**Kick-off: arc welding robot for the rental fleet**

A rental firm that lends welding equipment to fabrication shops wants a six-axis arc welding robot on its own stand, with torch and wire feeder. Its customers change every few weeks, and many operators are new to robots. We plan 300 a year. It is a middle-priced product: cost counts, but so do days off hire.

Needs:
- Carry 6 kg, centred up to 80 mm ahead of the tool face and 80 mm off its axis.
- Reach 1.4 m from the first axis to the wrist centre, and swing through at least 300° about the first axis.
- Turn at 150°/s or more on the three main axes and 300°/s on the wrist axes.
- Repeat within ±0.1 mm.
- Stand within 1.3 m square, weigh under 450 kg in all, and let forks 50 mm thick pass beneath. Each site gives us M16 floor anchors.
- Run an axis into its end stop at full speed, loaded, and lose only small replaceable parts. A knocked torch must stop the robot.
- Let a fitter find zero again with hand tools, and change backup cells without losing position.
- Seal the arm's drives and wiring to IP54 against spatter and grinding dust.
- Keep the welding circuit insulated from the arm.

Fixed interfaces:
- Tool face to ISO 9409-1-40-4-M6.
- The firm's 350 A air-cooled torches: insulated 24 mm shank with a 3 mm keyway, Euro connector with two control pins.
- 1.2 mm wire at 15 m/min or more, from the firm's spool stand (four M10 at 60 by 160 mm).
- A separate control cabinet, whose cables must unplug without tools.

We have our own machining, sheet-metal, welding and paint shops. Suppliers cover forging, moulding, extrusion, gear cutting, rubber, every common kind of casting, and bought drives and electrics.

---

## What 6 kg at 1.4 m asks of each joint

The worst case at rest is the arm stretched out level. I estimate the masses beyond the shoulder as 20 kg of lower arm at 0.29 m, 25 kg of elbow at 0.65 m, 8 kg of feeder at 0.60 m, 11 kg of forearm at 1.09 m, 4 kg of wrist at 1.26 m and the load at 1.45 m. That is 53 kg m, or about 516 N m. The same sum about the elbow gives about 152 N m. At the bend axis the load's centre is 206 mm away (190 ahead, 80 aside), so it asks 12 N m. The twist axis sees 4.7 N m.

The second case is rental use: someone runs an axis into its stop at full speed. That case, more than the payload, shapes the castings.

## One arm on one side, with the elbow drive at the elbow

The links are 580 mm from shoulder to elbow, then 150 mm across and 665 mm along to the wrist. With the shoulder 165 mm ahead of the waist, the reach is 165 + 580 + √(150² + 665²) = 1,427 mm.

A parallel linkage would keep the elbow's motor and reducer down at the shoulder. It saves about 8 kg at 0.58 m, or 46 N m, but adds a bar and bearings and limits the elbow's swing. I put the drive at the elbow and get 170° up and 83° down.

The lower arm stands on one side only. To stop it twisting, the harness channel is a closed cast box, with a 7 mm roof over 280 mm of its length; the sheet cover outside is not counted on.

## Feeder on the elbow, torch cable outside

A feeder on the stand would spare the shoulder 47 N m, but the torch cable would have to cross the waist, shoulder and elbow. On the elbow, 980 mm of cable is enough. A hollow wrist would hide the cable, but needs special torches and larger wrist drives. The firm already owns its torches, so the wrist is solid. The price is that the cable keeps programs from using all of the twist axis's ±360°.

## Drives

| Axis | Needed at rest | Rated | Top speed | Motor speed |
|---|---|---|---|---|
| Waist | none | 580 N m | 175°/s | 3,529 of 3,600 rpm |
| Shoulder | 516 N m | 580 N m | 175°/s | 3,529 of 3,600 rpm |
| Elbow | 152 N m | 230 N m | 185°/s | 3,731 of 5,000 rpm |
| Roll | 12 N m | 33 N m | 330°/s | 4,400 of 5,000 rpm |
| Bend | 12 N m | 17.9 N m | 360°/s | 4,800 of 5,000 rpm |
| Twist | 4.7 N m | 7 N m | 600°/s | 5,000 of 5,000 rpm |

The main axes use two-stage cycloidal reducers of 121:1, whose angular-contact bearings also carry the links. At the shoulder, 6 N m × 121 × 0.8 gives 581 N m. The 245 N m size that suits the elbow would be overloaded there. The waist carries no weight moment, but takes the shoulder's motor, reducer and pinion so that the firm stocks one set.

The wrist uses strain-wave units with crossed roller bearings. Roll and bend have toothed belts, which let their motors lie beside the axis. The twist motor sits in the wrist body and drives its unit directly.

## Stops that fail cheaply

At the waist, a pin 20 mm thick hangs from the turret at 130 mm radius and meets a rubber-faced lug on the base at ±166.4°. The drive's peak of 1,500 N m presses it with 11.5 kN. Over a 38 mm lever that is 329 MPa on the plastic section (20³/6), just under the 345 MPa yield of S355 at this thickness. A full overrun bends the pin, and a new one goes in with one screw.

Shoulder and elbow strike polyurethane buffers end-on, so their studs carry no load. Just short of full stretch, an overrun at the shoulder is about 255 J and squeezes a 36 mm buffer by some 15 mm, with about 35 kN. This force sets the size of the turret's ledges and the arm's pads. At full stretch, with the drive still pushing, it is higher; their stress in that case has to be worked out before release.

A rigid torch bracket repeats better than a sprung one. An impact switch on it opens the stop loop. A slow push does not trip it; the amplifiers' torque limits must catch that.

## Castings at 300 a year

Die-casting tools would not pay at this number, and milling such hollow shapes from solid wastes most of the metal. All links up to the wrist body are sand castings, as a rule with 1.5° draft and 3 mm of stock on machined faces. The base is grey iron. The turret is ductile iron, because it takes the blows of the shoulder. Lower arm, elbow housing, forearm and wrist body are A356-T6, since their weight loads the shoulder. The arm's deep covers are cast too. Most flat plates are laser-cut; pinions, pulleys and flanges are turned.

At each joint a pilot centres the reducer's output. A dowel clocks it, and on all but the bend axis it enters a short radial slot, so that pilot and dowel do not fight.

## A stand that forks can lift

A 1,000 mm square steel plate, 20 mm thick, weighs 157 kg and keeps the centre of mass low. Four welded tube feet leave 70 mm beneath it, and 60 mm under the bolt heads and over the pads. The pads point outward at 45°, so the M16 anchors are reached from above. Over the pads the stand measures 1,181 mm. A 50 mm spacer lies between plate and base.

## Cables that survive the swing

Power and signals enter the base by two rectangular plugs with locking levers. One sleeved harness then runs outside the joints, with slack loops of 950 mm at the waist, 790 mm at the shoulder and 880 mm at the elbow. Between shoulder and elbow it lies inside the lower arm's box. The wrist leads pass through the hollow roll drive; an acetal tube keeps them off its fast shaft. The twist motor's leads are coiled round the bend axis like a clock spring.

## Keeping 350 A out of the bearings

Wire, rolls and the rim of the drive gear are live. A 6 mm laminate plate, a plastic drive plate and a plastic sleeve in the gear part them from the feed motor. The torch has an insulating body and a ring ahead of its clamp.

## Assembly and service

The turret, with its waist reducer and motor, is bolted to the base from below before the base goes on the stand. Shoulder drive and lower arm follow, then the elbow and the forearm, each built on a bench. The harness, feeder and torch come last. Main motors come out backwards with their pinions. Their brakes come out with them and the arm would drop, so shoulder and elbow each need a bolt-on lock, good for at least twice the drives' rated 580 and 230 N m, as the masses are estimates, the roll unit is to grow heavier and a fitter may stand beneath. Without these locks a safe motor change is missed: where each one grips its two links, and at what angle of the joint, has to be worked out. Until then a crane must hold the arm before either motor comes out. Each cycloidal reducer has a grease inlet on the motor's side and an outlet in its output face.

At zero, 6 mm pin holes line up at waist and shoulder, notches at elbow and roll, and dots at bend and twist. Two backup cells feed the encoders through a diode each, on a small board whose parts are not drawn, so that one can be changed at a time.

## Check against the brief

- **6 kg load:** drives met at rest (see the table), except that the shoulder is not shown: its 516 of 580 N m rests on estimated masses, cables and starts not counted. That sum must be redone with the model's masses, the cables and a working cycle. The weak spot is the roll axis's bearing: load, wrist and forearm put roughly 100 N m on it. Hard starts of shoulder and elbow at full stretch would overload it, so the controller ramps them. To be tested.
- **Reach, swing:** met, 1,427 mm and 330°.
- **Speeds:** met, 175°/s and 330°/s on the slowest axes.
- **Repeatability ±0.1 mm:** to be tested. No encoder sits at an output, and I expect a first natural mode near 17 Hz.
- **Stand, mass, forks:** met, 1,181 mm, about 384 kg, 60 mm clear.
- **Anchors, spool stand, tool face, torch:** met, by 18 mm holes for M16, four M10 at 60 by 160 mm, four M6 on a 40 mm circle, a 24 mm clamp with a 3 mm pin, and a Euro socket with two control pins.
- **Overrun and torch knock:** overrun missed on paper at full stretch, where it loads the roll axis's bearing harder than the starts above; the knock is to be tested. The waist pin is sacrificed by intent. The wrist axes have no hard stops, so the controller alone must hold their limits. The roll unit must grow until its bearing outlasts an overrun of any main axis; that moment has to be worked out, and the added weight must fit, together with the cables, the shoulder's spare 64 N m. Roll and bend need stops with a replaceable part, or an overrun can tear the leads inside them; twist needs one too, or it can wind up the torch cable. Where these can stand has to be worked out: roll turns through a full circle and twist through two, which a plain pin would cut short, and the wrist leaves only 3 mm on either side in its fork. The model below has neither the larger roll unit, nor these stops, nor the locks for shoulder and elbow; all of them must be in it before release.
- **Zero and cells:** zero met, though the last four axes are lined up by eye; changing a cell is to be tested.
- **IP54 and insulation:** to be tested. The main motors, the gas valve and the impact switch stand in the open, and the feed motor and its terminal box lie behind 5 mm vents, so all must be ordered to IP54; the parts list doesn't ask for it yet. The firm must tell us whether its spool stand insulates the live spool.
- **Wire:** met; 150 rpm × 39/37 on a 35.9 mm working diameter gives 17.8 m/min.
- **Cabinet cables:** met by levers. A separate earth lead would take a hex key, so the base is earthed through the two plugs' own earth contacts, which close first and open last. Inside, a 6 mm² lead joins both sockets' earth terminals to a screw on the inside of the base's front wall, which a long key reaches from the rear. It is about 320 mm long, so it stays on when the panel is drawn out for a cell change. Toothed washers under the panel's six screws earth the panel itself; as that path opens with the panel, the power plug is pulled first. Both paths are measured on every robot.
- **Middle price, 300 a year:** processes chosen for it, not costed. Days off hire are not shown either; repair times have to be worked out.

design.py (build123d, millimetres) builds the pieces and their assembly, and ends with product, the parts list, where each made piece names the folder of its shop programs. Its other words: bodies: what moves as one, the first standing still; joins: how the copies of a body hold; joints: a tree, each at 0 in the pose drawn; couples: gears, screws, belts and cables; cables: drawn only; order: each copy with the way it comes from, and how far; show: about six seconds of the product at work; stands: false if it is held, hung or bolted down; mounted: what a wall, door or bench holds; yearly: how many are made in a year; spec: the ratings, loads, sizes and flows of such a product; drives: what moves each axis; tools: tool points with their payload. Part 1 of 5:

FILE: design.py
"""Six-axis arc welding robot, 6 kg and 1.4 m, with wire feeder, torch and floor plate."""
import math
from bisect import bisect
from functools import cache
from itertools import accumulate
from typing import NamedTuple

from build123d import *


# ---------------------------------------------------------------- axes
SHOULDER_HEIGHT, SHOULDER_OFFSET = 470, 165
ARM_LENGTH, ELBOW_OFFSET, FOREARM_LENGTH, WRIST_LENGTH = 580, 150, 665, 110
POSE = {"waist": -13, "shoulder": -19, "elbow": 34, "roll": 0, "bend": 29, "twist": 0}  # from arm upright, forearm level
TRAVEL = {"waist": (-165, 165), "shoulder": (-75, 135), "elbow": (-170, 83), "roll": (-180, 180), "bend": (-130, 130), "twist": (-360, 360)}

# ---------------------------------------------------------------- stand
PLATE, PLATE_T, PLATE_CORNER = 1000, 20, 30
FOOT, FOOT_WALL, FOOT_H, FOOT_AT = 100, 8, 60, 435
PAD_T, PAD_W, PAD_FROM, PAD_TO, PAD_CORNER = 10, 220, -100, 170, 60
SPACER_X, SPACER_Y, SPACER_T = 380, 350, 50
PLATE_TOP = PAD_T + FOOT_H + PLATE_T
EDGE_BREAK, SPACER_BREAK = 0.5, 1.5  # chamfers on laser-cut pieces that are too long to tumble, and on the flame-cut spacer

# ---------------------------------------------------------------- castings
# Lower arm, elbow housing, forearm and wrist body are treated to T6 before they are machined.
DRAFT, STOCK = 1.5, 3  # degrees; metal left on faces that are machined

BASE_FOOT_T, BASE_FOOT_Y, BASE_REAR, BASE_FRONT, BASE_Y, BASE_WALL = 22, 152, -130, 145, 110, 11
BASE_BOLT_X, BASE_BOLT_Y = 100, 132
DECK_UNDER, DECK_TOP, DECK_BOSS, COLLAR_R, COLLAR_TOP = 266, 288, 256, 109, 312
PANEL_T, PANEL_FROM, PANEL_TO = 4, 76, 222
BULKHEAD_T, GASKET_T, GASKET_SQUEEZED, GASKET_W = 10, 5, 3.5, 10  # the wall behind the panel, and the foam between them
STOP_FROM, STOP_TO, STOP_ANGLE, STOP_LOW, STOP_H, STOP_PAD = 118, 148, 6.5, 291, 14, 6  # the base's lug, which the turret's stop pin meets at 166.4 degrees
# The pin's neck holds the drive's peak torque. In an overrun at full speed (320 J with the rotor) it bends by 33 degrees at 22 kN or less, and is replaced.
PIN_AT, PIN_D, PIN_NECK, PIN_FROM, PIN_TO, PIN_BOSS = 130, 25, 20, 339, 370, 160

WAIST_SEAT, SHOULDER_SEAT, ELBOW_SEAT = 316, -84, -62  # the faces that the three cycloidal reducers are bolted to
DISC_R, DISC_UNDER, DISC_TOP, TURRET_PAD, BARREL_R = 136, 319, 344, 354, 97
CROWN_R, CROWN_TOP = 90, 352  # it leaves 10 of iron over the J1 reducer
CHEEK_OUT, CHEEK_IN = -82, -72

ARM_PARTING, ARM_COVER_SEAT, ARM_CHANNEL, ARM_FLOOR, ARM_DISH, ARM_HUB_FLOOR = -124, -166, 33, -114, -116, -143
ARM_ROOF, ARM_ROOF_T, ARM_ROOF_FROM, ARM_ROOF_TO = -156, 7, 150, 430  # under the cover the arm is a closed box, stiff in torsion
COVER_T = 2

ELBOW_R, ELBOW_REAR, ELBOW_FRONT, ELBOW_FAR, ROLL_WALL = 76, 5, 122, 4, 82
ROLL_MOTOR_Y, ROLL_MOTOR_Z, ROLL_PLATE_AT, ROLL_PLATE_T, ROLL_BELT_AT = 65, 134, 34, 6, 48
ELBOW_COVER_END, CAST_COVER_WALL = -112, 4
FEEDER_AT, FEEDER_TILT = (65, 0, 222), 12

TUBE_R, FOREARM_WALL, FLANGE_R, FLANGE_FROM, FLANGE_TO = 34, 6, 50, 143, 158
FORK_IN, FORK_OUT, FORK_R, FORK_ROOT, FORK_SEAT, HATCH_SEAT = 41, 64, 48, 550, 52, -52
BEND_MOTOR_X, BEND_PLATE_AT, BEND_PLATE_T, BEND_PLATE_D, BEND_BELT_AT = 470, 53, 4, 72, 66
WRIST_TAIL, WRIST_FRONT, WRIST_Y, WRIST_Z, ADAPTER_T, NOSE_END = -98, 52, 38, 45, 8, 93
TAIL_COVER_T = 3

# ---------------------------------------------------------------- welding gear
TOOL_D, TOOL_PCD, TOOL_RECESS, TOOL_DOWEL = 50, 40, 25, 6  # ISO 9409-1-40-4-M6
TORCH_AT, TORCH_TILT, TORCH_BEND, TORCH_D = (108, 0, 129), 19, 31, 24
TORCH_ADAPTER_D, TORCH_ADAPTER_T, TORCH_ARM_W, TORCH_ARM_T, CLAMP_L, CLAMP_R, CLAMP_FOOT, CLAMP_SLIT = 54, 22, 20, 14, 26, 20, 24, 2
NECK_RING_T = 4  # the insulating ring between clamp and neck
SHELF_T, CASE_T, BACK_T, CASE_REAR, CASE_FRONT, CASE_NEAR, CASE_FAR, CASE_TOP, CASE_LIP = 6, 3, 2, -216, 28, -35, 30, 208, 30
INSULATOR_T, DRIVE_AT, DRIVE_W, DRIVE_H, DRIVE_DEPTH, WIRE_Y, WIRE_Z = 6, (-117, 85), 146, 122, 46, -66, 95
WIRE_D, ROLL_D, ROLL_X, ROLL_W, ROLL_GROOVE, ROLL_BITE = 1.2, 37, 37, 15.5, 1, 0.05  # the lower rolls have a 90 degree groove; the plain upper ones bite into the wire
FEED_MODULE, ROLL_TEETH, FEED_TEETH, FEED_GEAR_W = 1, 37, 39, 5.5
BOARD_W, BOARD_H, BOARD_T, BOARD_HOLES, STANDOFF = 60, 44, 1.6, (52, 36), 8


# ---------------------------------------------------------------- bought drives
class Servo(NamedTuple):
    square: float
    length: float
    pilot: float
    pilot_h: float
    pcd: float
    screw: int
    flange_t: float
    shaft: float
    shaft_l: float
    key: int  # the width of its parallel key
    plug_h: float
    tap: int  # the thread in the shaft's end


class Cycloid(NamedTuple):
    pilot: float
    pilot_l: float
    flange: float
    flange_t: float
    pcd: float
    screw: int
    face: float  # from the seat to the output face
    output: float
    output_pcd: float
    output_screw: int
    output_count: int
    motor: Servo
    motor_at: float  # from the seat back to the motor's flange
    seal: tuple  # shaft, bore, width
    module: float
    pinion: tuple  # its hub's diameter and end, and where its teeth begin and end
    outlet: tuple  # the grease plug in the output face: thread, distance from the axis


class Buffer(NamedTuple):
    """A polyurethane cylinder on a steel plate. It is struck on its end, so its stud only keeps it in place."""
    d: float
    h: float
    stud: int
    stud_l: float


BIG_BUFFER = Buffer(50, 36, 10, 16)  # an overrun of J2 at full speed, 255 J with the rotor, squeezes it by 15, with 35 kN
SMALL_BUFFER = Buffer(30, 20, 8, 10)  # one of J3, 52 J, by 8, with 13 kN
SERVO_130 = Servo(130, 182, 110, 5, 145, 8, 14, 22, 55, 6, 26, 6)
SERVO_80 = Servo(80, 140, 70, 3, 90, 6, 10, 19, 35, 6, 14, 5)
SERVO_60 = Servo(60, 112, 50, 3, 70, 5, 8, 14, 30, 5, 10, 5)
SERVO_40 = Servo(40, 100, 30, 2.5, 46, 4, 6, 8, 25, 3, 6, 3)
KEY_HIGH = {3: 1.4, 5: 2.3, 6: 2.8}  # DIN 6885: the depth of the keyway in a hub, by its width
END_WASHER = {3: (3.2, 12, 1.5), 5: (5.5, 18, 2)}  # under the screw that draws a hub against its shaft's shoulder: bore, outside, thickness
BIG = Cycloid(160, 25, 190, 18, 175, 8, 40, 128, 100, 10, 9, SERVO_130, 55, (45, 62, 8), 1.25, (36, 6, 19, 29), (8, 22))
SMALL = Cycloid(120, 22, 145, 16, 133, 6, 36, 104, 88, 6, 16, SERVO_80, 42, (40, 55, 7), 1, (32, 0, 12, 22), (6, 0))
PINION_TEETH, PINION_SHIFT, CRANK_TEETH, RING_PINS = 14, 0.3, 42, 40  # the crank gears reach to 62 (49.7 in J3) from the axis, inside the output flange
CYCLOID_RATIO = 1 + RING_PINS * CRANK_TEETH // PINION_TEETH  # 121
CASE_SCREWS, CASE_THREAD, OUTPUT_PILOT, DOWEL, SMALL_DOWEL, SMALL_DOWEL_L = 12, 16, 4, 6, 3, 10
ROLL_CASE, ROLL_SUNK, ROLL_CASE_PCD, ROLL_RING, ROLL_RING_BACK, ROLL_FACE, ROLL_RING_PCD, ROLL_SHAFT, ROLL_HOLLOW, ROLL_SHAFT_END = 70, 30, 60, 88, 5, 23, 80, 30, 21, -52
BEND_FLANGE, BEND_FLANGE_T, BEND_PILOT, BEND_PCD, BEND_OUTPUT, BEND_FACE, BEND_OUTPUT_PCD = 79, 8, 62, 71, 48, 19, 30
TWIST_FLANGE, TWIST_FLANGE_T, TWIST_BACK, TWIST_PILOT, TWIST_PCD, TWIST_FACE, TWIST_BOSS, TWIST_OUTPUT_PCD, TWIST_DOWEL_PCD = 73, 8, 44, 56, 65, 34, 30, 16, 21
BEARING_BORE, BEARING_D, BEARING_W, TRUNNION_D, TRUNNION_T, TRUNNION_PILOT, TRUNNION_PCD = 35, 47, 7, 67, 5, 48, 58
BELT_PITCH, BELT_W, BELT_T, PULLEY_W, PULLEY_RIM, HUB_WALL = 5, 9, 1.7, 11, 2, 5  # HTD 5M
GROOVE_DEPTH, GROOVE_R, GROOVE_TIP, GROOVE_FLARE = 2.16, 1.56, 0.5, 7  # the 5M pulley groove of JB/T 7512.2; each flank leans out by that many degrees
SMALL_TEETH, HOLLOW_TEETH = 20, 32
GUIDE_D, GUIDE_BORE, GUIDE_FLANGE, GUIDE_T, GUIDE_L = 19, 16, 62, 3, 106
FIT = 0.02  # what a pilot's seat is larger than the pilot
MILLED_FIT = 0.04  # the same for seats over 100: the top of H7; they are finished with the end mill, not bored
DOWEL_PLAY, SMALL_DOWEL_PLAY = 1, 0.4  # what a dowel's slot is longer than the dowel, at each end
CLINCH_HOLE = 5.4  # for M4 self-clinching nuts
ZERO_PIN, ZERO_NOTCH, ZERO_DOT = 6, 4, 2  # with an axis at zero, two pin holes (J1, J2), notches (J3, J4) or dots (J5, J6) line up across it
MILL_POINT, JIG_POINT = 140, 118  # degrees at the points of the drills

PITCH = {3: 0.5, 4: 0.7, 5: 0.8, 6: 1, 8: 1.25, 10: 1.5, 12: 1.75, 16: 2, 20: 2.5, 25: 1.5, 40: 1.5}
CLEAR = {3: 3.4, 4: 4.5, 5: 5.5, 6: 6.6, 8: 9, 10: 11, 12: 13.5, 16: 18}
HEAD = {3: 5.5, 4: 7, 5: 8.5, 6: 10, 8: 13, 10: 16, 12: 18, 16: 24}
WASHER_T, SEALING_RING_T = {4: 0.8, 6: 1.6, 10: 2, 16: 3}, 1
X, Y, Z = Vector(1, 0, 0), Vector(0, 1, 0), Vector(0, 0, 1)


def facing(origin, z, x=None):
    """The place at origin whose z points that way."""
    return Plane(origin, x or (Y if abs(z.X) > 0.9 else X), z).location


def at(place, *point):
    return (place * Pos(*point)).position


def way(place, direction):
    return at(place, direction) - place.position


# Each link's frame, as the robot stands.
BASE = Pos(0, 0, PLATE_TOP + SPACER_T)
TURRET = BASE * Rot(0, 0, POSE["waist"])
ARM = TURRET * Pos(SHOULDER_OFFSET, 0, SHOULDER_HEIGHT) * Rot(0, POSE["shoulder"], 0)
ELBOW = ARM * Pos(0, 0, ARM_LENGTH) * Rot(0, POSE["elbow"], 0)
FOREARM = ELBOW * Pos(0, 0, ELBOW_OFFSET) * Rot(POSE["roll"], 0, 0)
WRIST = FOREARM * Pos(FOREARM_LENGTH, 0, 0) * Rot(0, POSE["bend"], 0)
TOOL = WRIST * Pos(WRIST_LENGTH, 0, 0) * Rot(POSE["twist"], 0, 0)
SHELF = Pos(*FEEDER_AT) * Rot(0, -FEEDER_TILT, 0)
FEEDER = ELBOW * SHELF
TORCH_ON_TOOL = Pos(*TORCH_AT) * Rot(0, TORCH_TILT, 0)
TORCH = TOOL * TORCH_ON_TOOL

# Each drive's place in the link that carries it; z points to the output.
J1 = facing((0, 0, WAIST_SEAT), -Z)
J2 = facing((SHOULDER_OFFSET, SHOULDER_SEAT, SHOULDER_HEIGHT), -Y)
J2_ON_ARM = facing((0, SHOULDER_SEAT, 0), -Y)
J3 = facing((0, ELBOW_SEAT, 0), -Y)
J3_ON_ARM = facing((0, ELBOW_SEAT, ARM_LENGTH), -Y)
J4 = facing((ELBOW_FRONT, 0, ELBOW_OFFSET), X)
J4_ON_FOREARM = facing((ELBOW_FRONT, 0, 0), X)
J5 = facing((FOREARM_LENGTH, FORK_SEAT, 0), -Y)
J5_ON_WRIST = facing((0, FORK_SEAT, 0), -Y)
J6 = facing((WRIST_FRONT + ADAPTER_T, 0, 0), X)
J6_ON_TOOL = Pos(-WRIST_LENGTH, 0, 0) * J6
M1 = J1 * Pos(0, 0, -BIG.motor_at) * Rot(0, 0, -90)
M2 = J2 * Pos(0, 0, -BIG.motor_at) * Rot(0, 0, -90)  # its plugs hang down
M3 = J3 * Pos(0, 0, -SMALL.motor_at) * Rot(0, 0, 180)
M4 = facing((ROLL_PLATE_AT - ROLL_PLATE_T, ROLL_MOTOR_Y, ROLL_MOTOR_Z), X, -Y)
M5 = facing((BEND_MOTOR_X, BEND_PLATE_AT, 0), Y, -X)
M6 = facing((WRIST_FRONT - 4, 0, 0), X, Z)  # its plugs stand up, where the wrist has room
TRUNNION = facing((FOREARM_LENGTH, -FORK_SEAT, 0), Y)
PANEL = facing((-PANEL_T, 0, 0), X)  # the panel's x is the base's y, its y the height


# ================================================================ outlines and bodies
def corners(*points):
    """The corner circles (x, y, r) of a polygon (x, y, radius) that runs anticlockwise; r is negative at an inside corner."""
    circles = []
    for a, b, c in zip(points[-1:] + points, points, points[1:] + points[:1]):
        back, on = (Vector(*a[:2]) - Vector(*b[:2])).normalized(), (Vector(*c[:2]) - Vector(*b[:2])).normalized()
        centre = Vector(*b[:2]) + (back + on).normalized() * (b[2] / math.sin(math.radians(back.get_angle(on)) / 2))
        circles.append((centre.X, centre.Y, math.copysign(b[2], on.cross(back).Z)))
    return circles


def box_corners(x0, y0, x1, y1, r):
    return corners((x0, y0, r), (x1, y0, r), (x1, y1, r), (x0, y1, r))


def tangents(circles, inset=0):
    """The straight runs (start, end) of a band laid round the circles."""
    runs = []
    for (x0, y0, r0), (x1, y1, r1) in zip(circles, circles[1:] + circles[:1]):
        a = math.atan2(y1 - y0, x1 - x0) - math.acos((r0 - r1) / math.hypot(x1 - x0, y1 - y0))
        runs.append([(x + (r - inset) * math.cos(a), y + (r - inset) * math.sin(a)) for x, y, r in ((x0, y0, r0), (x1, y1, r1))])
    return runs


def outline(circles, inset=0):
    """A closed wire of lines and arcs round the circles."""
    if len(circles) == 1:
        return Wire.make_circle(circles[0][2] - inset, Plane((*circles[0][:2], 0)))
    runs, edges = tangents(circles, inset), []
    for (start, end), (following, _) in zip(runs, runs[1:] + runs[:1]):
        edges.append(Edge.make_line(start, end))
        if math.dist(end, following) > 1e-6:
            edges.append(Edge.make_tangent_arc(end, Vector(end) - Vector(start), following))
    return Wire(edges)


def across(axis, level):
    """The plane square to an axis: (y, z) across X, (x, z) across Y, (x, y) across Z."""
    return Plane.YZ.offset(level) if axis.X else Plane.XZ.offset(-level) if axis.Y else Plane.XY.offset(level)


def prism(axis, circles, start, end, inset=0):
    """An outline drawn straight along X, Y or Z from one level to another."""
    return Solid.extrude(across(axis, start) * Face(outline(circles, inset)), axis * (end - start))


def slab(axis, circles, start, end, edge=0, inset=0, draft=DRAFT):
    """The same with draft: it narrows toward its end, where the edge is rounded."""
    lean = abs(end - start) * math.tan(math.radians(draft))
    solid = Solid.make_loft([across(axis, start) * outline(circles, inset), across(axis, end) * outline(circles, inset + lean)], ruled=True)
    return solid.fillet(edge, [e for e in solid.edges() if abs(e.center().dot(axis) - end) < 1e-3]) if edge else solid


def both_ways(circles, half, edge=0, inset=0):
    """A slab to either side of the parting y = 0."""
    return [slab(Y, circles, 0, side * half, edge, inset) for side in (1, -1)]


def turned(*steps):
    """A round solid about z through (diameter, z) points; it is closed along the axis unless the first point comes again."""
    points = [(d / 2, 0, z) for d, z in steps]
    points = points[:-1] if points[0] == points[-1] else [(0, 0, steps[0][1]), *points, (0, 0, steps[-1][1])]
    points = [p for p, q in zip(points, points[1:] + points[:1]) if math.dist(p, q) > 1e-6]
    return Solid.revolve(Face(Wire.make_polygon(points)), 360, Axis.Z)


def stepped(*steps):
    """A round solid about z of (diameter, from, to) steps."""
    return turned(*[point for d, start, end in steps for point in ((d, start), (d, end))])


def block(x0, y0, z0, x1, y1, z1):
    return Solid.make_box(x1 - x0, y1 - y0, z1 - z0, Plane((x0, y0, z0)))


def section(x, y0, y1, z0, z1, n, mid, slope):
    """The outline across X at x: y0 to y1 wide at height mid, z0 to z1 high. n: 2 an ellipse, 6 nearly square. Both halves lean in from mid by slope."""
    y, half, edges = (y0 + y1) / 2, (y1 - y0) / 2, []
    for high in (z1 - mid, z0 - mid):
        lean = min(slope * abs(high), 0.6 * half)
        turns = [k * math.pi / 400 for k in range(401)]
        rise = [abs(math.sin(t)) ** (2 / n) if 0 < k < 400 else 0 for k, t in enumerate(turns)]
        fine = [Vector(x, y + (half - lean * r) * math.copysign(abs(math.cos(t)) ** (2 / n), math.cos(t)), mid + high * r) for t, r in zip(turns, rise)]
        run = [0, *accumulate((b - a).length for a, b in zip(fine, fine[1:]))]
        spots = [(bisect(run, s := run[-1] * k / 12) - 1, s) for k in range(1, 12)]
        points = [fine[0], *(fine[i] + (fine[i + 1] - fine[i]) * ((s - run[i]) / (run[i + 1] - run[i])) for i, s in spots), fine[-1]]
        ways = [Vector(0, -lean, sense * high).normalized() * (run[-1] / 12) for sense in (1, -1)]
        edges.append(Edge.make_spline(points, ways, parameters=list(range(13)), scale=False))
    return Wire(edges)


def even(rows):
    """Rows at even steps, on curves that pass through the given ones and never overshoot them."""
    steps = [math.hypot(b[0] - a[0], max(abs(v - u) for u, v in zip(a[1:5], b[1:5]))) for a, b in zip(rows, rows[1:])]
    rates = [[(v - u) / h for u, v in zip(a, b)] for a, b, h in zip(rows, rows[1:], steps)]
    slopes = [rates[0], *([2 * p * q / (p + q) if p * q > 0 else 0 for p, q in zip(a, b)] for a, b in zip(rates, rates[1:])), rates[-1]]
    out, count = [], min(max(round(sum(steps) / 15), 12), 44)
    for i in range(count):
        s, k = i * sum(steps) / (count - 1), 0
        while k < len(steps) - 1 and s > steps[k]:
            s, k = s - steps[k], k + 1
        t, h = s / steps[k], steps[k]
        out.append([(1 + 2 * t) * (1 - t) ** 2 * a + t * (1 - t) ** 2 * h * p + t * t * (3 - 2 * t) * b + t * t * (t - 1) * h * q for a, b, p, q in zip(rows[k], rows[k + 1], slopes[k], slopes[k + 1])])
    return out


def barrel_end(row, depth):
    """Rows that close a body with a half round about its thickness."""
    x, y0, y1, z0, z1, n = row[:6]
    y, mid = (y0 + y1) / 2, row[6]
    return [(x + depth * (1 - math.sqrt(1 - f * f)), y + (y0 - y) * f, y + (y1 - y) * f, *(mid + (z - mid) * (1 - (1 - f) ** 4 * 1.3) for z in (z0, z1)), n, mid)
            for f in (0.12, 0.2, 0.3, 0.4, 0.5, 0.6, 0.7, 0.8, 0.87, 0.93, 0.97, 0.99, 1)]


def body(rows, plane, mid=0, wall=0, ends=None):
    """A smooth solid through rows (along, across from, across to, thickness from, thickness to, fullness), parted at mid; with wall, the room inside it."""
    rows = [(x, y0 + wall, y1 - wall, z0 + wall, z1 - wall, n, mid) for x, y0, y1, z0, z1, n in rows]
    if ends:
        rows = barrel_end(rows[0], ends[0]) + rows[1:-1] + barrel_end(rows[-1], -ends[1])[::-1]
    rows = even(rows)
    near = [(rows[max(k - 1, 0)], rows[min(k + 1, len(rows) - 1)]) for k in range(len(rows))]
    steep = [min(math.hypot(1, max(abs(b[1] - a[1]), abs(b[2] - a[2])) / (b[0] - a[0])), 4) for a, b in near]
    return Solid.make_loft([plane * section(*r, math.tan(math.radians(DRAFT)) * s) for r, s in zip(rows, steep)])


UPRIGHT = Plane((0, 0, 0), Z, Y)  # rows run up, across is x, thickness is y
LYING = Plane((0, 0, 0), X, Y)  # rows run along x, across is -z, thickness is y


# ================================================================ machined features
class Flat(NamedTuple):
    """A face or the floor of a pocket: all within the outline is taken off, up to rise above it."""
    name: str
    out: Vector
    level: float
    circles: list
    rise: float = 2 * STOCK
    frame: Location = Pos()
    cored: float = 0

    def solids(self):
        sense = sum(self.out)
        return [self.frame * prism(self.out * sense, self.circles, self.level, self.level + sense * self.rise)]


class BackFace(Flat):
    """A face on the hidden side of a flange."""


class Notch(Flat):
    """A slot one cutter wide."""


class DowelSlot(Flat):
    """A short slot whose flanks fit a dowel."""


class Seat(NamedTuple):
    """A bore from a mouth, with its lead-in chamfer; cored is the hole that the casting has there."""
    name: str
    mouth: Vector
    out: Vector
    d: float
    depth: float
    cored: float = 0
    lead: float = 0.8
    rise: float = 0

    def solids(self):
        top = [(self.d + 2 * self.lead, 0)] if self.lead else [(self.d, self.rise)]
        return [facing(self.mouth, self.out) * turned((self.d, -self.depth), (self.d, -self.lead), *top)]


class Holes(NamedTuple):
    """Drilled, tapped or reamed holes; sink is the (diameter, height) of a counterbore or spot face above each mouth, and lead the chamfer on it."""
    name: str
    mouths: list
    out: Vector
    d: float
    depth: float
    kind: str = "drill"
    through: bool = True
    sink: tuple = None
    jig: bool = False
    lead: float = 0

    @property
    def drill(self):
        return {"tap": round(self.d - PITCH.get(self.d, 0) + 0.01, 1), "ream": self.d - 0.2}.get(self.kind, self.d)

    @property
    def drilled(self):
        return self.depth + (0 if self.through else {"tap": 2 * PITCH.get(self.d, 0), "ream": 0 if self.jig else 1}.get(self.kind, 0))

    def solids(self):
        cone = self.drill / 2 / math.tan(math.radians((JIG_POINT if self.jig else MILL_POINT) / 2))
        point = [] if self.through else [(0, -self.drilled - cone), (self.drill, -self.drilled), (self.drill, -self.depth)]
        top = [(self.sink[0], 0), (self.sink[0], self.sink[1])] if self.sink else []
        hole = turned(*point, (self.d, -self.depth), (self.d, -self.lead), (self.d + 2 * self.lead, 0), *top)
        return [facing(mouth, self.out) * hole for mouth in self.mouths]


class BackSpots(Holes):
    """Spot faces on the hidden side of a flange, cut through their holes."""


def machine(*features):
    """Takes the features out of the part that is being built."""
    if features:
        add([solid for feature in features for solid in feature.solids()], mode=Mode.SUBTRACT)


def ring(place, pcd, count, z=0, start=None):
    """Points on a bolt circle about the z of a place."""
    first = 180 / count if start is None else start
    return [at(place * Rot(0, 0, first + 360 * k / count), pcd / 2, 0, z) for k in range(count)]


def tapped(name, mouths, out, d, depth, **more):
    return Holes(name, mouths, out, d, depth, "tap", **{"through": False, **more})


def pinned(name, mouths, out, **more):
    """Reamed holes for half of a small dowel."""
    return Holes(name, mouths, out, SMALL_DOWEL, SMALL_DOWEL_L / 2 + 0.5, "ream", False, **more)


def dowel_slot(name, place, dowel, d=SMALL_DOWEL, depth=SMALL_DOWEL_L / 2 + 0.5):
    """For a dowel that stands out along the z of a place. The slot points to that axis, where a pilot or another dowel locates the piece, so this one only clocks it."""
    x, y, z = dowel
    away = Vector(x, y).normalized() * (DOWEL_PLAY if d == DOWEL else SMALL_DOWEL_PLAY)
    return DowelSlot(f"{name} dowel slot", -Z, z + depth, slot(x - away.X, y - away.Y, x + away.X, y + away.Y, d + FIT), depth, place)


def zero_dot(mouth, out, depth, **more):
    return Holes("zero mark", [mouth], out, ZERO_DOT, depth, through=False, **more)


def shifted(points, by):
    return [Vector(p) + by for p in points]


def disc(point, axis, r):
    """The outline of a round face about a point."""
    return [(*tuple(across(axis, 0).to_local_coords(Vector(point)))[:2], r)]


def pilot_seat(name, mouth, out, pilot, depth, cored=0):
    return Seat(f"{name} H7", mouth, out, pilot + (MILLED_FIT if pilot > 100 else FIT), depth, cored)


def drive_seats(name, place, unit, thread=1.75):
    """What a housing has for a cycloidal reducer: on the reducer's side, and on the motor's, where the threads are so many diameters deep."""
    out, motor, floor = way(place, Z), unit.motor, unit.pilot_l + 1
    front = [Seat(f"{name} seat's floor", at(place, 0, 0, STOCK - floor), out, unit.pilot - 3 * STOCK, STOCK, unit.seal[1] - 14, 0),
             pilot_seat(f"{name} reducer seat", at(place, 0, 0, 0), out, unit.pilot, floor, unit.pilot - 2 * STOCK),
             Seat(f"{name} seal seat H8", at(place, 0, 0, -floor), out, unit.seal[1], unit.seal[2], unit.seal[1] - 14),
             Seat(f"{name} pinion way", at(place, 0, 0, -floor - unit.seal[2]), out, unit.seal[1] - 8, unit.motor_at - floor - unit.seal[2], unit.seal[1] - 14, 0),
             tapped(f"{name} case screws", ring(place, unit.pcd, CASE_SCREWS), out, unit.screw, CASE_THREAD)]
    back = [pilot_seat(f"{name} motor seat", at(place, 0, 0, -unit.motor_at), -out, motor.pilot, motor.pilot_h + 1, unit.seal[1] - 14),
            tapped(f"{name} motor screws", ring(place, motor.pcd, 4, -unit.motor_at), -out, motor.screw, thread * motor.screw)]
    return front, back


def drive_core(unit):
    """The cored way through such a housing, with a print at each end."""
    step = -unit.pilot_l - 1 + STOCK
    return stepped((unit.seal[1] - 14, -unit.motor_at - 30, step), (unit.pilot - 2 * STOCK, step, 25))


def output_dowel(place, unit):
    return ring(place, unit.output_pcd if unit is BIG else unit.output_pcd - 20, 1, unit.face, 0)


def grease_outlet(place, unit):
    return [at(place, -unit.outlet[1], 0, unit.face)]


def output_seats(name, place, unit, web):
    """What the driven link has for a reducer's output flange."""
    back = -way(place, Z)
    return [pilot_seat(f"{name} output seat", at(place, 0, 0, unit.face - OUTPUT_PILOT), back, unit.output, OUTPUT_PILOT),
            Holes(f"{name} output screws", ring(place, unit.output_pcd, unit.output_count, unit.face), back, CLEAR[unit.output_screw], web),
            dowel_slot(name, place, output_dowel(Pos(), unit)[0], DOWEL, 8)]


def sheet(face, plane, thickness):
    return Solid.extrude(plane * face, plane.z_dir * thickness)


def pierced(circles, *holes):
    """A flat outline less holes (x, y, diameter) and windows."""
    return Face(outline(circles), [outline(h if isinstance(h, list) else [(h[0], h[1], h[2] / 2)]) for h in holes])


def slot(x0, y0, x1, y1, width):
    return [(x0, y0, width / 2), (x1, y1, width / 2)]


def fold(start, end, inward, onward, thickness):
    """A quarter bend, one thickness in radius inside, that leaves the inner face's edge from start to end."""
    start, end = Vector(start), Vector(end)
    edge = Face(Wire.make_polygon([start, end, end - inward * thickness, start - inward * thickness]))
    return Solid.revolve(edge, 90, Axis(start + inward * thickness, onward.cross(inward)))


# ================================================================ stand
SPACER_BOLTS = [(x, y) for x in (-60, 60) for y in (-BASE_BOLT_Y, BASE_BOLT_Y)]
BASE_BOLTS = [(x, y) for x in (-BASE_BOLT_X, BASE_BOLT_X) for y in (-BASE_BOLT_Y, BASE_BOLT_Y)]
PLATE_HOLES = tapped("spool stand holes", [(x, y, PLATE_T) for x in (-455, -395) for y in (-330, -170)], Z, 10, PLATE_T, through=True, lead=EDGE_BREAK)


def plate_edge():
    a, b = PLATE / 2, PLATE / 2 - PLATE_CORNER
    return corners(*[(x, y, 5) for x, y in ((b, -a), (a, -b), (a, b), (b, a), (-b, a), (-a, b), (-a, -b), (-b, -a))])


def plate_blank():
    return pierced(plate_edge(), *[(x, y, CLEAR[16]) for x, y in SPACER_BOLTS])


def break_edges(plate, size=EDGE_BREAK):
    """Chamfers the outline of the plate that is being built, above and below."""
    chamfer([edge for face in plate.faces().filter_by(Axis.Z) for edge in face.outer_wire().edges()], size)


def make_floor_plate():
    with BuildPart() as plate:
        extrude(plate_blank(), PLATE_T)
        break_edges(plate)
        machine(PLATE_HOLES)
    return plate.part


def make_foot():
    with BuildPart() as foot:
        with BuildSketch():
            RectangleRounded(FOOT, FOOT, 1.5 * FOOT_WALL)
            RectangleRounded(FOOT - 2 * FOOT_WALL, FOOT - 2 * FOOT_WALL, 0.5 * FOOT_WALL, mode=Mode.SUBTRACT)
        extrude(amount=FOOT_H)
    return foot.part


def pad_blank():
    half = PAD_W / 2
    edge = corners((PAD_FROM, -half, 8), (PAD_TO - PAD_CORNER, -half, 8), (PAD_TO, PAD_CORNER - half, 8), (PAD_TO, half - PAD_CORNER, 8), (PAD_TO - PAD_CORNER, half, 8), (PAD_FROM, half, 8))
    return pierced(edge, (PAD_TO - 35, 0, CLEAR[16]), (0, 0, 12))  # anchor hole, and a vent under the foot


def make_foot_pad():
    with BuildPart() as pad:
        extrude(pad_blank(), PAD_T)
    return pad.part


SPACER_EDGE = box_corners(-SPACER_X / 2, -SPACER_Y / 2, SPACER_X / 2, SPACER_Y / 2, 4)
SPACER_HOLES = tapped("base and plate bolts", [(x, y, SPACER_T) for x, y in BASE_BOLTS + SPACER_BOLTS], Z, 16, SPACER_T, through=True)


def make_spacer():
    with BuildPart() as spacer:
        extrude(Face(outline(SPACER_EDGE)), SPACER_T)
        break_edges(spacer, SPACER_BREAK)
        machine(SPACER_HOLES)
    return spacer.part


# ================================================================ base: a C, open to the rear
WAIST_OUTPUT = WAIST_SEAT - BIG.face
BASE_COLUMN = corners((10, 4, 28), (BASE_FRONT - 2, 4, 28), (BASE_FRONT - 2, 222, 40), (92, DECK_TOP - 1, 30), (10, DECK_TOP - 1, 28))
BASE_CHEEK = corners((-62, 6, 8), (60, 6, 8), (60, DECK_TOP, 8), (BASE_REAR, DECK_TOP, 9), (BASE_REAR, DECK_UNDER, 9), (-STOCK - 1, DECK_UNDER, 42), (-STOCK - 1, 72, 14))
BASE_SOLE = box_corners(BASE_REAR, -STOCK - 3, BASE_FRONT, BASE_FOOT_T + STOCK + 3, 8)
BASE_ROOM = corners((-200, BASE_FOOT_T + 6, 12), (BASE_FRONT - 4 - BASE_WALL, BASE_FOOT_T + 6, 12), (BASE_FRONT - 4 - BASE_WALL, 217, 30), (94, DECK_UNDER + 2, 20), (-200, DECK_UNDER + 2, 12))
PANEL_SCREWS = [(y, z) for y in (-BASE_Y + 9, BASE_Y - 9) for z in (PANEL_FROM + 14, (PANEL_FROM + PANEL_TO) / 2, PANEL_TO - 14)]
PANEL_NARROW, PANEL_BOTTOM, PANEL_TOP = BASE_Y - 20, BASE_FOOT_T + 9, DECK_BOSS - 13
GASKET_EDGE = box_corners(-PANEL_NARROW, PANEL_BOTTOM, PANEL_NARROW, PANEL_TOP, 8)
WINDOW = box_corners(GASKET_W - PANEL_NARROW, PANEL_BOTTOM + GASKET_W, PANEL_NARROW - GASKET_W, PANEL_TOP - GASKET_W, 8)  # in the wall and its gasket
DECK_HOLE, WAIST_ZERO = 34, (-104, 52)  # the way to the J1 grease outlet, and the place of the zero pin
FOOT_HOLES = Holes("foot bolts", [(x, y, -2 * STOCK) for x, y in BASE_BOLTS], -Z, CLEAR[16], BASE_FOOT_T + 4 * STOCK)
BASE_UNDER = [Flat("sole", -Z, 0, box_corners(BASE_REAR - 30, -BASE_FOOT_Y - 30, BASE_FRONT + 30, BASE_FOOT_Y + 30, 25), 7),
              *[BackFace("bolt ledge", Z, BASE_FOOT_T, box_corners(-250, side * 175 - 60, 250, side * 175 + 60, 1), 6) for side in (-1, 1)]]
BASE_TOP = [Flat("deck", Z, WAIST_OUTPUT + OUTPUT_PILOT, [(0, 0, 76)], 4), *output_seats("J1", J1, BIG, WAIST_OUTPUT - DECK_BOSS + STOCK),
            Holes("zero pin hole", [(*WAIST_ZERO, DECK_TOP)], Z, ZERO_PIN, 10, "ream", False)]
DECK_SPOTS = BackSpots("under the J1 screw heads", ring(J1, BIG.output_pcd, BIG.output_count, WAIST_SEAT - DECK_BOSS), -Z, CLEAR[10], 0, sink=(17.5, 4))
PANEL_HOLES = tapped("panel screws", [(0, y, z) for y, z in PANEL_SCREWS], -X, 5, 10)
BUFFER_HOLE = tapped("buffer screw", [(-STOP_TO, 0, STOP_LOW + STOP_H / 2)], -X, 6, 14)
VENT_HOLE = tapped("core vent", [(35, -BASE_Y, 137)], -Y, 6, BASE_WALL + 1, through=True)
EARTH_HOLE = tapped("earth screw", [(BASE_FRONT - 4 - BASE_WALL, -60, 90)], -X, 6, BASE_WALL + 1, through=True, sink=(14, 4))  # in the front wall, reached through the window; its screw has sealant on the thread


def deck_boss():  # under the heads of the J1 output screws
    return turned((136, DECK_BOSS - STOCK), (160, DECK_UNDER + 4))


def stop_lug(start, end, radius=0, grow=0):
    """The waist's lug from above; its flanks point to the axis, so that the pin meets them square."""
    half = lambda x: x * math.tan(math.radians(STOP_ANGLE)) + grow
    return [(start, -half(start), radius), (end, -half(end), radius), (end, half(end), radius), (start, half(start), radius)]


def stop_console():  # it spreads the blow on the lug into the deck
    rear, belly, top = -STOP_TO - 3, DECK_UNDER - 14, STOP_LOW - 1
    side = corners((rear, DECK_UNDER + 4, 6), (BASE_REAR + 2, belly, 10), (4 - COLLAR_R, belly, 10), (-78, DECK_UNDER + 8, 3), (4 - COLLAR_R, top, 3), (rear, top, 3))
    return [half & prism(Z, [(-80, 0, 73)], DECK_BOSS - 10, COLLAR_TOP) for half in both_ways(side, 74)]


@cache
def base_skin():
    lug = box_corners(-STOP_TO, DECK_TOP - 6, 8 - COLLAR_R, STOP_LOW + STOP_H, 2)
    root, *tip, other_root = stop_lug(STOP_FROM - 2, STOP_TO + 10)
    flanks = Rot(0, 0, 180) * prism(Z, corners((COLLAR_R - 10, -30, 0), root, *tip, other_root, (COLLAR_R - 10, 30, 0)), DECK_UNDER, COLLAR_TOP)
    with BuildPart() as skin:
        add(both_ways(BASE_COLUMN, BASE_Y - 0.5, 20))
        add(both_ways(BASE_CHEEK, BASE_Y, 4))
        add(both_ways(BASE_SOLE, BASE_FOOT_Y, 3))
        add(turned((2 * COLLAR_R - 3, DECK_UNDER + 6), (2 * COLLAR_R - 3, COLLAR_TOP - 3), (2 * COLLAR_R - 8, COLLAR_TOP)))
        add([half & flanks for half in both_ways(lug, 32)])
        add(stop_console())
        add(deck_boss())
    return skin.part


@cache
def base_room():
    """The room in the column, the seat of the panel, the openings in sole and deck, the cup for the reducer, and the wall that shuts the wiring in."""
    cup = WAIST_OUTPUT + OUTPUT_PILOT + STOCK
    wall = pierced(box_corners(-BASE_Y, -2 * STOCK, BASE_Y, DECK_UNDER + 4, 0), WINDOW)
    with BuildPart() as room:
        add(both_ways(BASE_ROOM, BASE_Y - BASE_WALL, 9))
        add([prism(Z, box_corners(-12, side * BASE_Y - 17, 22, side * BASE_Y + 17, 7), 60, 240) for side in (-1, 1)], mode=Mode.SUBTRACT)
        add(prism(Y, box_corners(-30, PANEL_FROM - 4, 0, PANEL_TO + 4, 3), -BASE_Y - 2, BASE_Y + 2))
        add([deck_boss(), *stop_console()], mode=Mode.SUBTRACT)
        add([stepped((150, -40, 40)), Pos(1 - BIG.outlet[1], 0, 0) * stepped((DECK_HOLE, DECK_BOSS - 10, cup + 1)), stepped((146, cup, 290))])
        add(turned((146, 290), (146, 280), (186, 280), (BIG.flange + 6, 286), (BIG.flange + 6, COLLAR_TOP + 30), (146, COLLAR_TOP + 30), (146, 290)))
        add(stepped((150, 289, COLLAR_TOP + 30)))
        add(sheet(wall, across(X, GASKET_SQUEEZED), BULKHEAD_T), mode=Mode.SUBTRACT)
    return room.part


def make_base():
    with BuildPart() as base:
        add(base_skin())
        add(base_room(), mode=Mode.SUBTRACT)
        machine(FOOT_HOLES, *BASE_UNDER, *BASE_TOP, DECK_SPOTS, PANEL_HOLES, BUFFER_HOLE, VENT_HOLE, EARTH_HOLE)
    return base.part


BUFFER_BORE = Holes("screw", [(STOP_TO + STOP_PAD, 0, STOP_H / 2)], X, CLEAR[6], STOP_PAD)


def waist_buffer_blank():  # a U that is slipped over the base's lug
    outside, inside = stop_lug(STOP_FROM - 2, STOP_TO + STOP_PAD, 2, STOP_PAD), stop_lug(STOP_FROM - 2, STOP_TO)
    return pierced(corners(*outside, *inside[::-1]))


def make_waist_buffer():
    with BuildPart() as buffer:
        extrude(waist_buffer_blank(), STOP_H, Z)
        machine(BUFFER_BORE)
    return buffer.part


SOCKETS, SOCKET_Z, OUTLET, OUTLET_THREAD = (-56, 6), 82, (-25, 176), 40  # Han 10 B cut-outs, 35 x 60, screws at 32 x 83
SOCKET_SCREWS = [(x + dx, SOCKET_Z + dz) for x in SOCKETS for dx in (-16, 16) for dz in (-41.5, 41.5)]
BOARD_AT, PACK_AT = (44, 205), (58, 120)
BOARD_SCREWS = [(x * BOARD_HOLES[0] / 2, y * BOARD_HOLES[1] / 2) for x in (-1, 1) for y in (-1, 1)]
PACK_SCREWS = [(PACK_AT[0], PACK_AT[1] + dz) for dz in (-36, 36)]
PANEL_TAPS = [tapped("socket screws", [(x, y, PANEL_T) for x, y in SOCKET_SCREWS], Z, 4, PANEL_T, through=True),
              tapped("battery screws", [(x, y, PANEL_T) for x, y in PACK_SCREWS], Z, 3, PANEL_T, through=True)]


def panel_blank():
    wide, narrow = BASE_Y - 1, PANEL_NARROW
    half = [(narrow, PANEL_BOTTOM, 8), (narrow, PANEL_FROM, 2), (wide, PANEL_FROM, 4), (wide, PANEL_TO, 4), (narrow, PANEL_TO, 2), (narrow, PANEL_TOP, 8)]
    return pierced(corners(*half, *[(-x, y, r) for x, y, r in half[::-1]]), (*OUTLET, OUTLET_THREAD + 0.5),
                   *[box_corners(x - 17.5, SOCKET_Z - 30, x + 17.5, SOCKET_Z + 30, 3) for x in SOCKETS],
                   *[(x, y, CLEAR[5]) for x, y in PANEL_SCREWS], *[(BOARD_AT[0] + x, BOARD_AT[1] + y, CLEAR[3]) for x, y in BOARD_SCREWS])


def make_connector_panel():
    with BuildPart() as panel:
        extrude(panel_blank(), PANEL_T)
        machine(*PANEL_TAPS)
    return panel.part


def make_panel_gasket():
    with BuildPart() as gasket:
        extrude(pierced(GASKET_EDGE, WINDOW), GASKET_T)
    return gasket.part


def make_battery_board():
    with BuildPart() as board:
        with BuildSketch():
            Rectangle(BOARD_W, BOARD_H)
            with Locations(BOARD_SCREWS):
                Circle(3.2 / 2, mode=Mode.SUBTRACT)
        extrude(amount=BOARD_T)
    return board.part


# ================================================================ turret
TURRET_CHEEK = corners((-98, DISC_TOP - 12, 3), (120, DISC_TOP - 12, 3), (120, 534, 10), (-8, 488, 180))
TURRET_STAND = corners((66, DISC_UNDER, 4), (176, DISC_UNDER, 6), (196, 400, 10), (80, 440, 10))
TURRET_SHELF = box_corners(-132, -34, -56, 34, 12)
POST_SHELF = box_corners(-96, 60, -44, 97, 14)
SHOULDER_STOPS, STRIKER_X, STRIKER_Z, BUFFER_Y, LEDGE_R = (-77, 139), 61, (122, 101), -114, 27  # rear and front: the angle at which the arm lies flat on the buffer, and where on its flank
SHOULDER_BUFFERS = [Pos(SHOULDER_OFFSET, 0, SHOULDER_HEIGHT) * Rot(0, angle, 0) * facing((side * (STRIKER_X + BIG_BUFFER.h), BUFFER_Y, z), -side * X)
                    for angle, z, side in zip(SHOULDER_STOPS, STRIKER_Z, (-1, 1))]
# The way that each ledge runs from its seat, and the place and half width of its root. The rear one stands on the disc; the front one runs through the stand, and an apron ties it to the disc
LEDGES = [(Vector(-12, 12, -72), CHEEK_IN, LEDGE_R), (Vector(-34, 0, -18), -44, 46)]
TURRET_APRON = corners((30, -128, 6), (143, -138, 8), (143, CHEEK_IN, 6), (30, CHEEK_IN, 6))
BUFFER_TAPS = [tapped("buffer stud", [seat.position], way(seat, Z), BIG_BUFFER.stud, BIG_BUFFER.stud_l + 2) for seat in SHOULDER_BUFFERS]
PIN_SCREW = Holes("stop pin screw", [(PIN_BOSS, 0, (PIN_FROM + PIN_TO) / 2)], X, CLEAR[6], PIN_BOSS - PIN_AT - PIN_D / 2 + 1)
SHOULDER_ZERO = (-35, 100)  # from the axis
BOX_SCREWS = [(-92, y, TURRET_PAD) for y in (-22, 22)]
OUTRIGGER_SCREWS = [(-120, y, TURRET_PAD) for y in (-14, 14)]
POST_SCREWS = [(x, 86, TURRET_PAD) for x in (-84, -58)]
J1_FRONT, J1_BACK = drive_seats("J1", J1, BIG)
J2_FRONT, J2_BACK = drive_seats("J2", J2, BIG)
# Grease is pumped in on the motor's side of each cycloidal reducer, and drives the old grease out through the output flange
J1_PLUGS = tapped("J1 grease inlet", [(-74, 0, TURRET_PAD)], Z, 8, TURRET_PAD - WAIST_SEAT - BIG.pilot_l - 1, through=True)
J2_PLUGS = tapped("J2 grease inlet", ring(J2, 148, 1, -BIG.motor_at, 90), Y, 8, BIG.motor_at - BIG.pilot_l, through=True)
EYE_HOLES = tapped("lifting eye holes", [(x, y, DISC_UNDER) for x, y in ((-45, -105), (64, -101), (104, 52), (-15, 112))], -Z, 8, DISC_TOP - DISC_UNDER, through=True)  # for DIN 580 M8, with room to turn
TURRET_EARTH = tapped("earth screw", [(-102, -56, DISC_TOP - 2)], Z, 6, 12, sink=(14, 4))
TURRET_UNDER = [Flat("J1 seat face", -Z, WAIST_SEAT, [(0, 0, 104)], 4, cored=BIG.pilot - 2 * STOCK), *J1_FRONT,
                Holes("zero pin hole", [(*WAIST_ZERO, DISC_UNDER)], -Z, ZERO_PIN, DISC_TOP - DISC_UNDER, "ream"),
                Flat("room for the stop pin to bend", -Z, PIN_FROM, box_corners(PIN_AT - 17, -28, PIN_BOSS + 14, 28, 10), PIN_FROM - DISC_UNDER + 1),
                Holes("stop pin seat", [(PIN_AT, 0, PIN_FROM)], -Z, PIN_D, PIN_TO - PIN_FROM, "ream")]
SPRUE_AT = (SHOULDER_OFFSET, SHOULDER_SEAT + BIG.motor_at / 2, SHOULDER_HEIGHT + BARREL_R)  # a small flat is left there
SPRUE_FLAT = Flat("stub of the sprue", Y, SPRUE_AT[1] - 13, slot(SPRUE_AT[0] - 14, SPRUE_AT[2] + 9.2, SPRUE_AT[0] + 14, SPRUE_AT[2] + 9.2, 20), BIG.motor_at / 2 + 13)
TURRET_TOP = [Flat("J1 motor face", Z, WAIST_SEAT + BIG.motor_at, box_corners(-68, -68, 68, 68, 31.5), 4), *J1_BACK,
              Flat("rear shelves", Z, TURRET_PAD, box_corners(-145, -45, -66, 45, 10), 4), Flat("post shelf", Z, TURRET_PAD, box_corners(-110, 65, -30, 108, 10), 4),
              tapped("box, outrigger and post screws", BOX_SCREWS + OUTRIGGER_SCREWS + POST_SCREWS, Z, 6, 12), J1_PLUGS, TURRET_EARTH]

TURRET_NEAR = [Flat("J2 seat face", -Y, SHOULDER_SEAT, disc(at(J2, 0, 0, 0), Y, BARREL_R + 4), 4, cored=BIG.pilot - 2 * STOCK), *J2_FRONT,
               Holes("zero pin hole", [at(J2, *SHOULDER_ZERO, SHOULDER_SEAT - CHEEK_OUT)], -Y, ZERO_PIN, 20, "ream"),
               tapped("spare clamp holes", [(x, CHEEK_OUT, z) for x, z in ((-46, 396), (-22, 400), (-20, 432))], -Y, 6, CHEEK_IN - CHEEK_OUT, through=True)]
TURRET_FAR = [Flat("J2 motor face", Y, SHOULDER_SEAT + BIG.motor_at, disc(at(J2, 0, 0, 0), Y, BARREL_R + 2), 4, cored=BIG.seal[1] - 14), *J2_BACK, J2_PLUGS, SPRUE_FLAT]


def buffer_ledge(seat, run, root, half):
    """It is round under the buffer, and widens into the wall; under the disc it leaves room for the base's lug."""
    top = pierced([(0, 0, LEDGE_R), (root - BUFFER_Y, 2 - LEDGE_R, 2), (root - BUFFER_Y, half, 2)])
    return Solid.extrude(seat * top, run).split(across(Y, root - 1)).split(across(Z, STOP_LOW + 2)).cut(stepped((2 * STOP_TO + 30, STOP_LOW, WAIST_SEAT - STOCK)))


@cache
def turret_skin():
    motor_face = WAIST_SEAT + BIG.motor_at
    with BuildPart() as skin:
        add(slab(Z, [(0, 0, DISC_R)], DISC_UNDER, DISC_TOP, 12, draft=3))
        add(slab(Z, [(0, 0, 98)], DISC_UNDER, WAIST_SEAT - STOCK, draft=10))
        add(slab(Z, [(0, 0, CROWN_R)], DISC_TOP - 1, CROWN_TOP, 4, draft=10))
        add(slab(Z, box_corners(-63, -63, 63, 63, 16), DISC_TOP - 1, motor_face + STOCK, draft=3))
        add([slab(Z, shelf, DISC_TOP - 14, TURRET_PAD + STOCK) for shelf in (TURRET_SHELF, POST_SHELF)])
        add(slab(Z, box_corners(84, -44, PIN_BOSS, 26, 8), DISC_UNDER, PIN_TO, 2, draft=0))
        add(slab(Y, TURRET_CHEEK, CHEEK_IN, CHEEK_OUT, 2.5, draft=0))
        add([buffer_ledge(seat, *ledge) for seat, ledge in zip(SHOULDER_BUFFERS, LEDGES)])
        add(slab(Z, TURRET_APRON, DISC_UNDER, DISC_TOP, 4, draft=3))
        add(slab(Y, disc(at(J2, *SHOULDER_ZERO, 0), Y, 11) + disc(J2.position, Y, 70), CHEEK_OUT + 20, CHEEK_OUT))
        add(prism(Y, TURRET_STAND, CHEEK_OUT + 2, SHOULDER_SEAT + BIG.motor_at - 2))
        add(slab(Z, box_corners(44, CHEEK_IN - 2, 84, -33, 4), DISC_TOP - 1, motor_face - 3))
        add(J2 * Rot(0, 0, -90) * turned((2 * BARREL_R - 8, -BIG.motor_at - STOCK), (2 * BARREL_R, -BIG.motor_at + 4), (2 * BARREL_R, STOCK)))
    return skin.part


def make_turret():
    with BuildPart() as turret:
        add(turret_skin())
        add([J1 * drive_core(BIG), J2 * drive_core(BIG)], mode=Mode.SUBTRACT)
        machine(EYE_HOLES, *TURRET_UNDER, *TURRET_TOP, *TURRET_NEAR, *TURRET_FAR, *BUFFER_TAPS, PIN_SCREW)
    return turret.part


PIN_STEPS = [(PIN_NECK - 2, STOP_LOW), (PIN_NECK, STOP_LOW + 1), (PIN_NECK, PIN_FROM - 3), (PIN_D - FIT, PIN_FROM), (PIN_D - FIT, PIN_TO - 1), (PIN_D - 2, PIN_TO)]
PIN_TAP = tapped("screw", [(PIN_D / 2, 0, (PIN_FROM + PIN_TO) / 2)], X, 6, 14)


def make_stop_pin():
    with BuildPart() as pin:
        add(turned(*PIN_STEPS))
        machine(PIN_TAP)
    return pin.part


POST_T, POST_Y, POST_X, POST_TOP, POST_REACH, POST_FOOT = 6, 67, (-96, -46), 640, -232, 28
OUTRIGGER_T, OUTRIGGER_END = 8, -235
POST_TIE = (sum(POST_X) / 2, POST_Y + POST_T + 8, POST_TOP - 85)  # where the welding cable is tied
POST_HOLES = Holes("screws", POST_SCREWS, -Z, CLEAR[6], POST_T)


def post_blank(bottom):
    """The upright and its slotted arm, in x and z, from that height up."""
    edge = corners((POST_X[0], bottom, 0), (POST_X[1], bottom, 0), (POST_X[1], POST_TOP, 6), (POST_REACH, POST_TOP, 6), (POST_REACH, POST_TOP - 40, 6), (POST_X[0], POST_TOP - 40, 30))
    return edge, slot(POST_REACH + 18, POST_TOP - 20, POST_REACH + 75, POST_TOP - 20, 18)


def make_cable_post():
    root = TURRET_PAD + 2 * POST_T
    foot = pierced(box_corners(POST_X[0], POST_Y + 2 * POST_T, POST_X[1], POST_Y + POST_FOOT, 0))
    with BuildPart() as post:
        add(sheet(pierced(*post_blank(root)), across(Y, POST_Y + POST_T), POST_T))
        add(fold((POST_X[0], POST_Y + POST_T, root), (POST_X[1], POST_Y + POST_T, root), Y, -Z, POST_T))
        add(sheet(foot, across(Z, TURRET_PAD), POST_T))
        machine(POST_HOLES)
    return post.part


def outrigger_blank():
    return pierced(box_corners(OUTRIGGER_END, -24, -110, 24, 8), *[(x, y, CLEAR[6]) for x, y, _ in OUTRIGGER_SCREWS],
                   *[slot(x, y, x + 8, y, OUTRIGGER_T) for x in (OUTRIGGER_END + 14, OUTRIGGER_END + 54) for y in (-13, 13)])


def make_outrigger():
    with BuildPart() as outrigger:
        extrude(outrigger_blank(), OUTRIGGER_T)
    return outrigger.part


# ================================================================ lower arm
ARM_HUB_R, ARM_HEAD_R = 82, 75
ARM_ROWS = [(-ARM_HUB_R, -ARM_HUB_R, ARM_HUB_R, -162, -116, 6), (55, -70, 70, -167, -112, 6), (115, -57, 57, -171, -102, 6), (200, -51, 51, -171, -104, 6), (300, -49, 49, -171, -106, 6),
            (390, -51, 51, -171, -103, 6), (455, -57, 57, -170, -96, 6), (520, -67, 67, -148, -90, 6), (ARM_LENGTH + ARM_HEAD_R, -ARM_HEAD_R, ARM_HEAD_R, -134, -90, 6)]
ARM_COVER_FROM, ARM_COVER_TO, ARM_CORE_END = 112, 456, -185
ARM_COVER_SCREWS = [(x, ARM_COVER_SEAT, z) for x in (-40, 40) for z in (188, 384)]
TIES, TIE_SLOT, WELD_CABLE_D, WELD_CABLE_Y = (125, 188, 384, 443), 11, 15, -177
ARM_WEBS = {"J2": 14, "J3": 12}  # metal under the washers of the output screws
ARM_HEAD_BOSS = ARM_DISH - 8
ARM_HEAD_FACE, STRIKER_FROM, STRIKER_TO = ELBOW_SEAT - SMALL.face + OUTPUT_PILOT, BUFFER_Y + LEDGE_R, BUFFER_Y - LEDGE_R - 3
# A lug on the arm's inner side has a buffer on each flank; two lugs on the elbow housing meet them
ELBOW_STOPS, ELBOW_STOP_R, ELBOW_STOP_Y, ARM_LUG_T, ARM_LUG_W, ARM_LUG_END = (-172, 85), 97, -70, 26, 34, -54
ARM_LUG = box_corners(-ARM_LUG_T / 2, ARM_LENGTH - ELBOW_STOP_R - ARM_LUG_W / 2, ARM_LUG_T / 2, ARM_LENGTH - ELBOW_STOP_R + ARM_LUG_W / 2, 2)
ELBOW_BUFFERS = [facing((side * ARM_LUG_T / 2, ELBOW_STOP_Y, ARM_LENGTH - ELBOW_STOP_R), way(Rot(0, 0, side * DRAFT), side * X), Z) for side in (-1, 1)]


def arm_channel():
    """Two round ends and a waist that flares out to them."""
    flare, side = 150, ARM_CHANNEL + 1.5 + 150
    return [(0, 0, 68), (side, flare, -flare), (side, ARM_LENGTH - flare, -flare), (0, ARM_LENGTH, 59), (-side, ARM_LENGTH - flare, -flare), (-side, flare, -flare)]


ARM_INNER = [Flat("room for the J2 case screws", Y, SHOULDER_SEAT - BIG.flange_t - BIG.screw - 3, [(0, 0, 98)], 10), Flat("J2 face", Y, SHOULDER_SEAT - BIG.face + OUTPUT_PILOT, [(0, 0, 83)], 7),
             Flat("J3 face", Y, ARM_HEAD_FACE, [(0, ARM_LENGTH, ARM_HEAD_R + 3)], 9), Flat("end of the lug", Y, ARM_LUG_END, [(0, ARM_LENGTH - ELBOW_STOP_R, 24)]),
             *output_seats("J2", J2_ON_ARM, BIG, ARM_WEBS["J2"]), *output_seats("J3", J3_ON_ARM, SMALL, ARM_WEBS["J3"]),
             Holes("J2 zero pin hole", [(SHOULDER_ZERO[0], -101, SHOULDER_ZERO[1])], Y, ZERO_PIN, 11, "ream", False),
             Notch("J3 zero notch", Y, -110, slot(3 - ARM_HEAD_R, ARM_LENGTH, -3 - ARM_HEAD_R, ARM_LENGTH, ZERO_NOTCH), 16)]
ARM_TAPS = tapped("cover screws", ARM_COVER_SCREWS, -Y, 5, 10)
ARM_EARTH = tapped("earth screw", [(18, ARM_HUB_FLOOR + 2, -14)], -Y, 6, 10)
ARM_STUDS = [tapped("buffer stud", [seat.position], way(seat, Z), SMALL_BUFFER.stud, ARM_LUG_T / 2 + 3, through=True) for seat in ELBOW_BUFFERS]  # they meet in the middle
ARM_WAYS = [Holes("way to the J2 grease outlet", grease_outlet(J2_ON_ARM, BIG), Y, 18, SHOULDER_SEAT - BIG.face - ARM_HUB_FLOOR),
            Holes("way to the J3 grease outlet", grease_outlet(J3_ON_ARM, SMALL), Y, 14, ELBOW_SEAT - SMALL.face - ARM_HEAD_BOSS)]
HARNESS_TIES, HARNESS_D, HARNESS_Y, ARM_BACK = (ARM_ROOF_FROM - 10, ARM_ROOF_TO + 10), 36, -136, -106  # tied at each mouth of the box, clear of the cover's ends
HARNESS_HOLES = Holes("holes for the harness ties", [(side * (HARNESS_D / 2 + 1), ARM_FLOOR, z) for side in (-1, 1) for z in HARNESS_TIES], -Y, CLEAR[6], ARM_BACK - ARM_FLOOR)
ARM_OUTER = [Flat("cover seat", -Y, ARM_COVER_SEAT, box_corners(-90, 20, 90, 500, 25), 6),
             Holes("J2 counterbores", ring(J2_ON_ARM, BIG.output_pcd, BIG.output_count, BIG.face + ARM_WEBS["J2"]), -Y, CLEAR[10], 0, sink=(21, 12)),
             Holes("J3 counterbores", ring(J3_ON_ARM, SMALL.output_pcd, SMALL.output_count, SMALL.face + ARM_WEBS["J3"]), -Y, CLEAR[6], 0, sink=(13, 9)),
             Holes("spot face for the earth lug", ARM_EARTH.mouths, -Y, 5, 0, sink=(14, 4))]
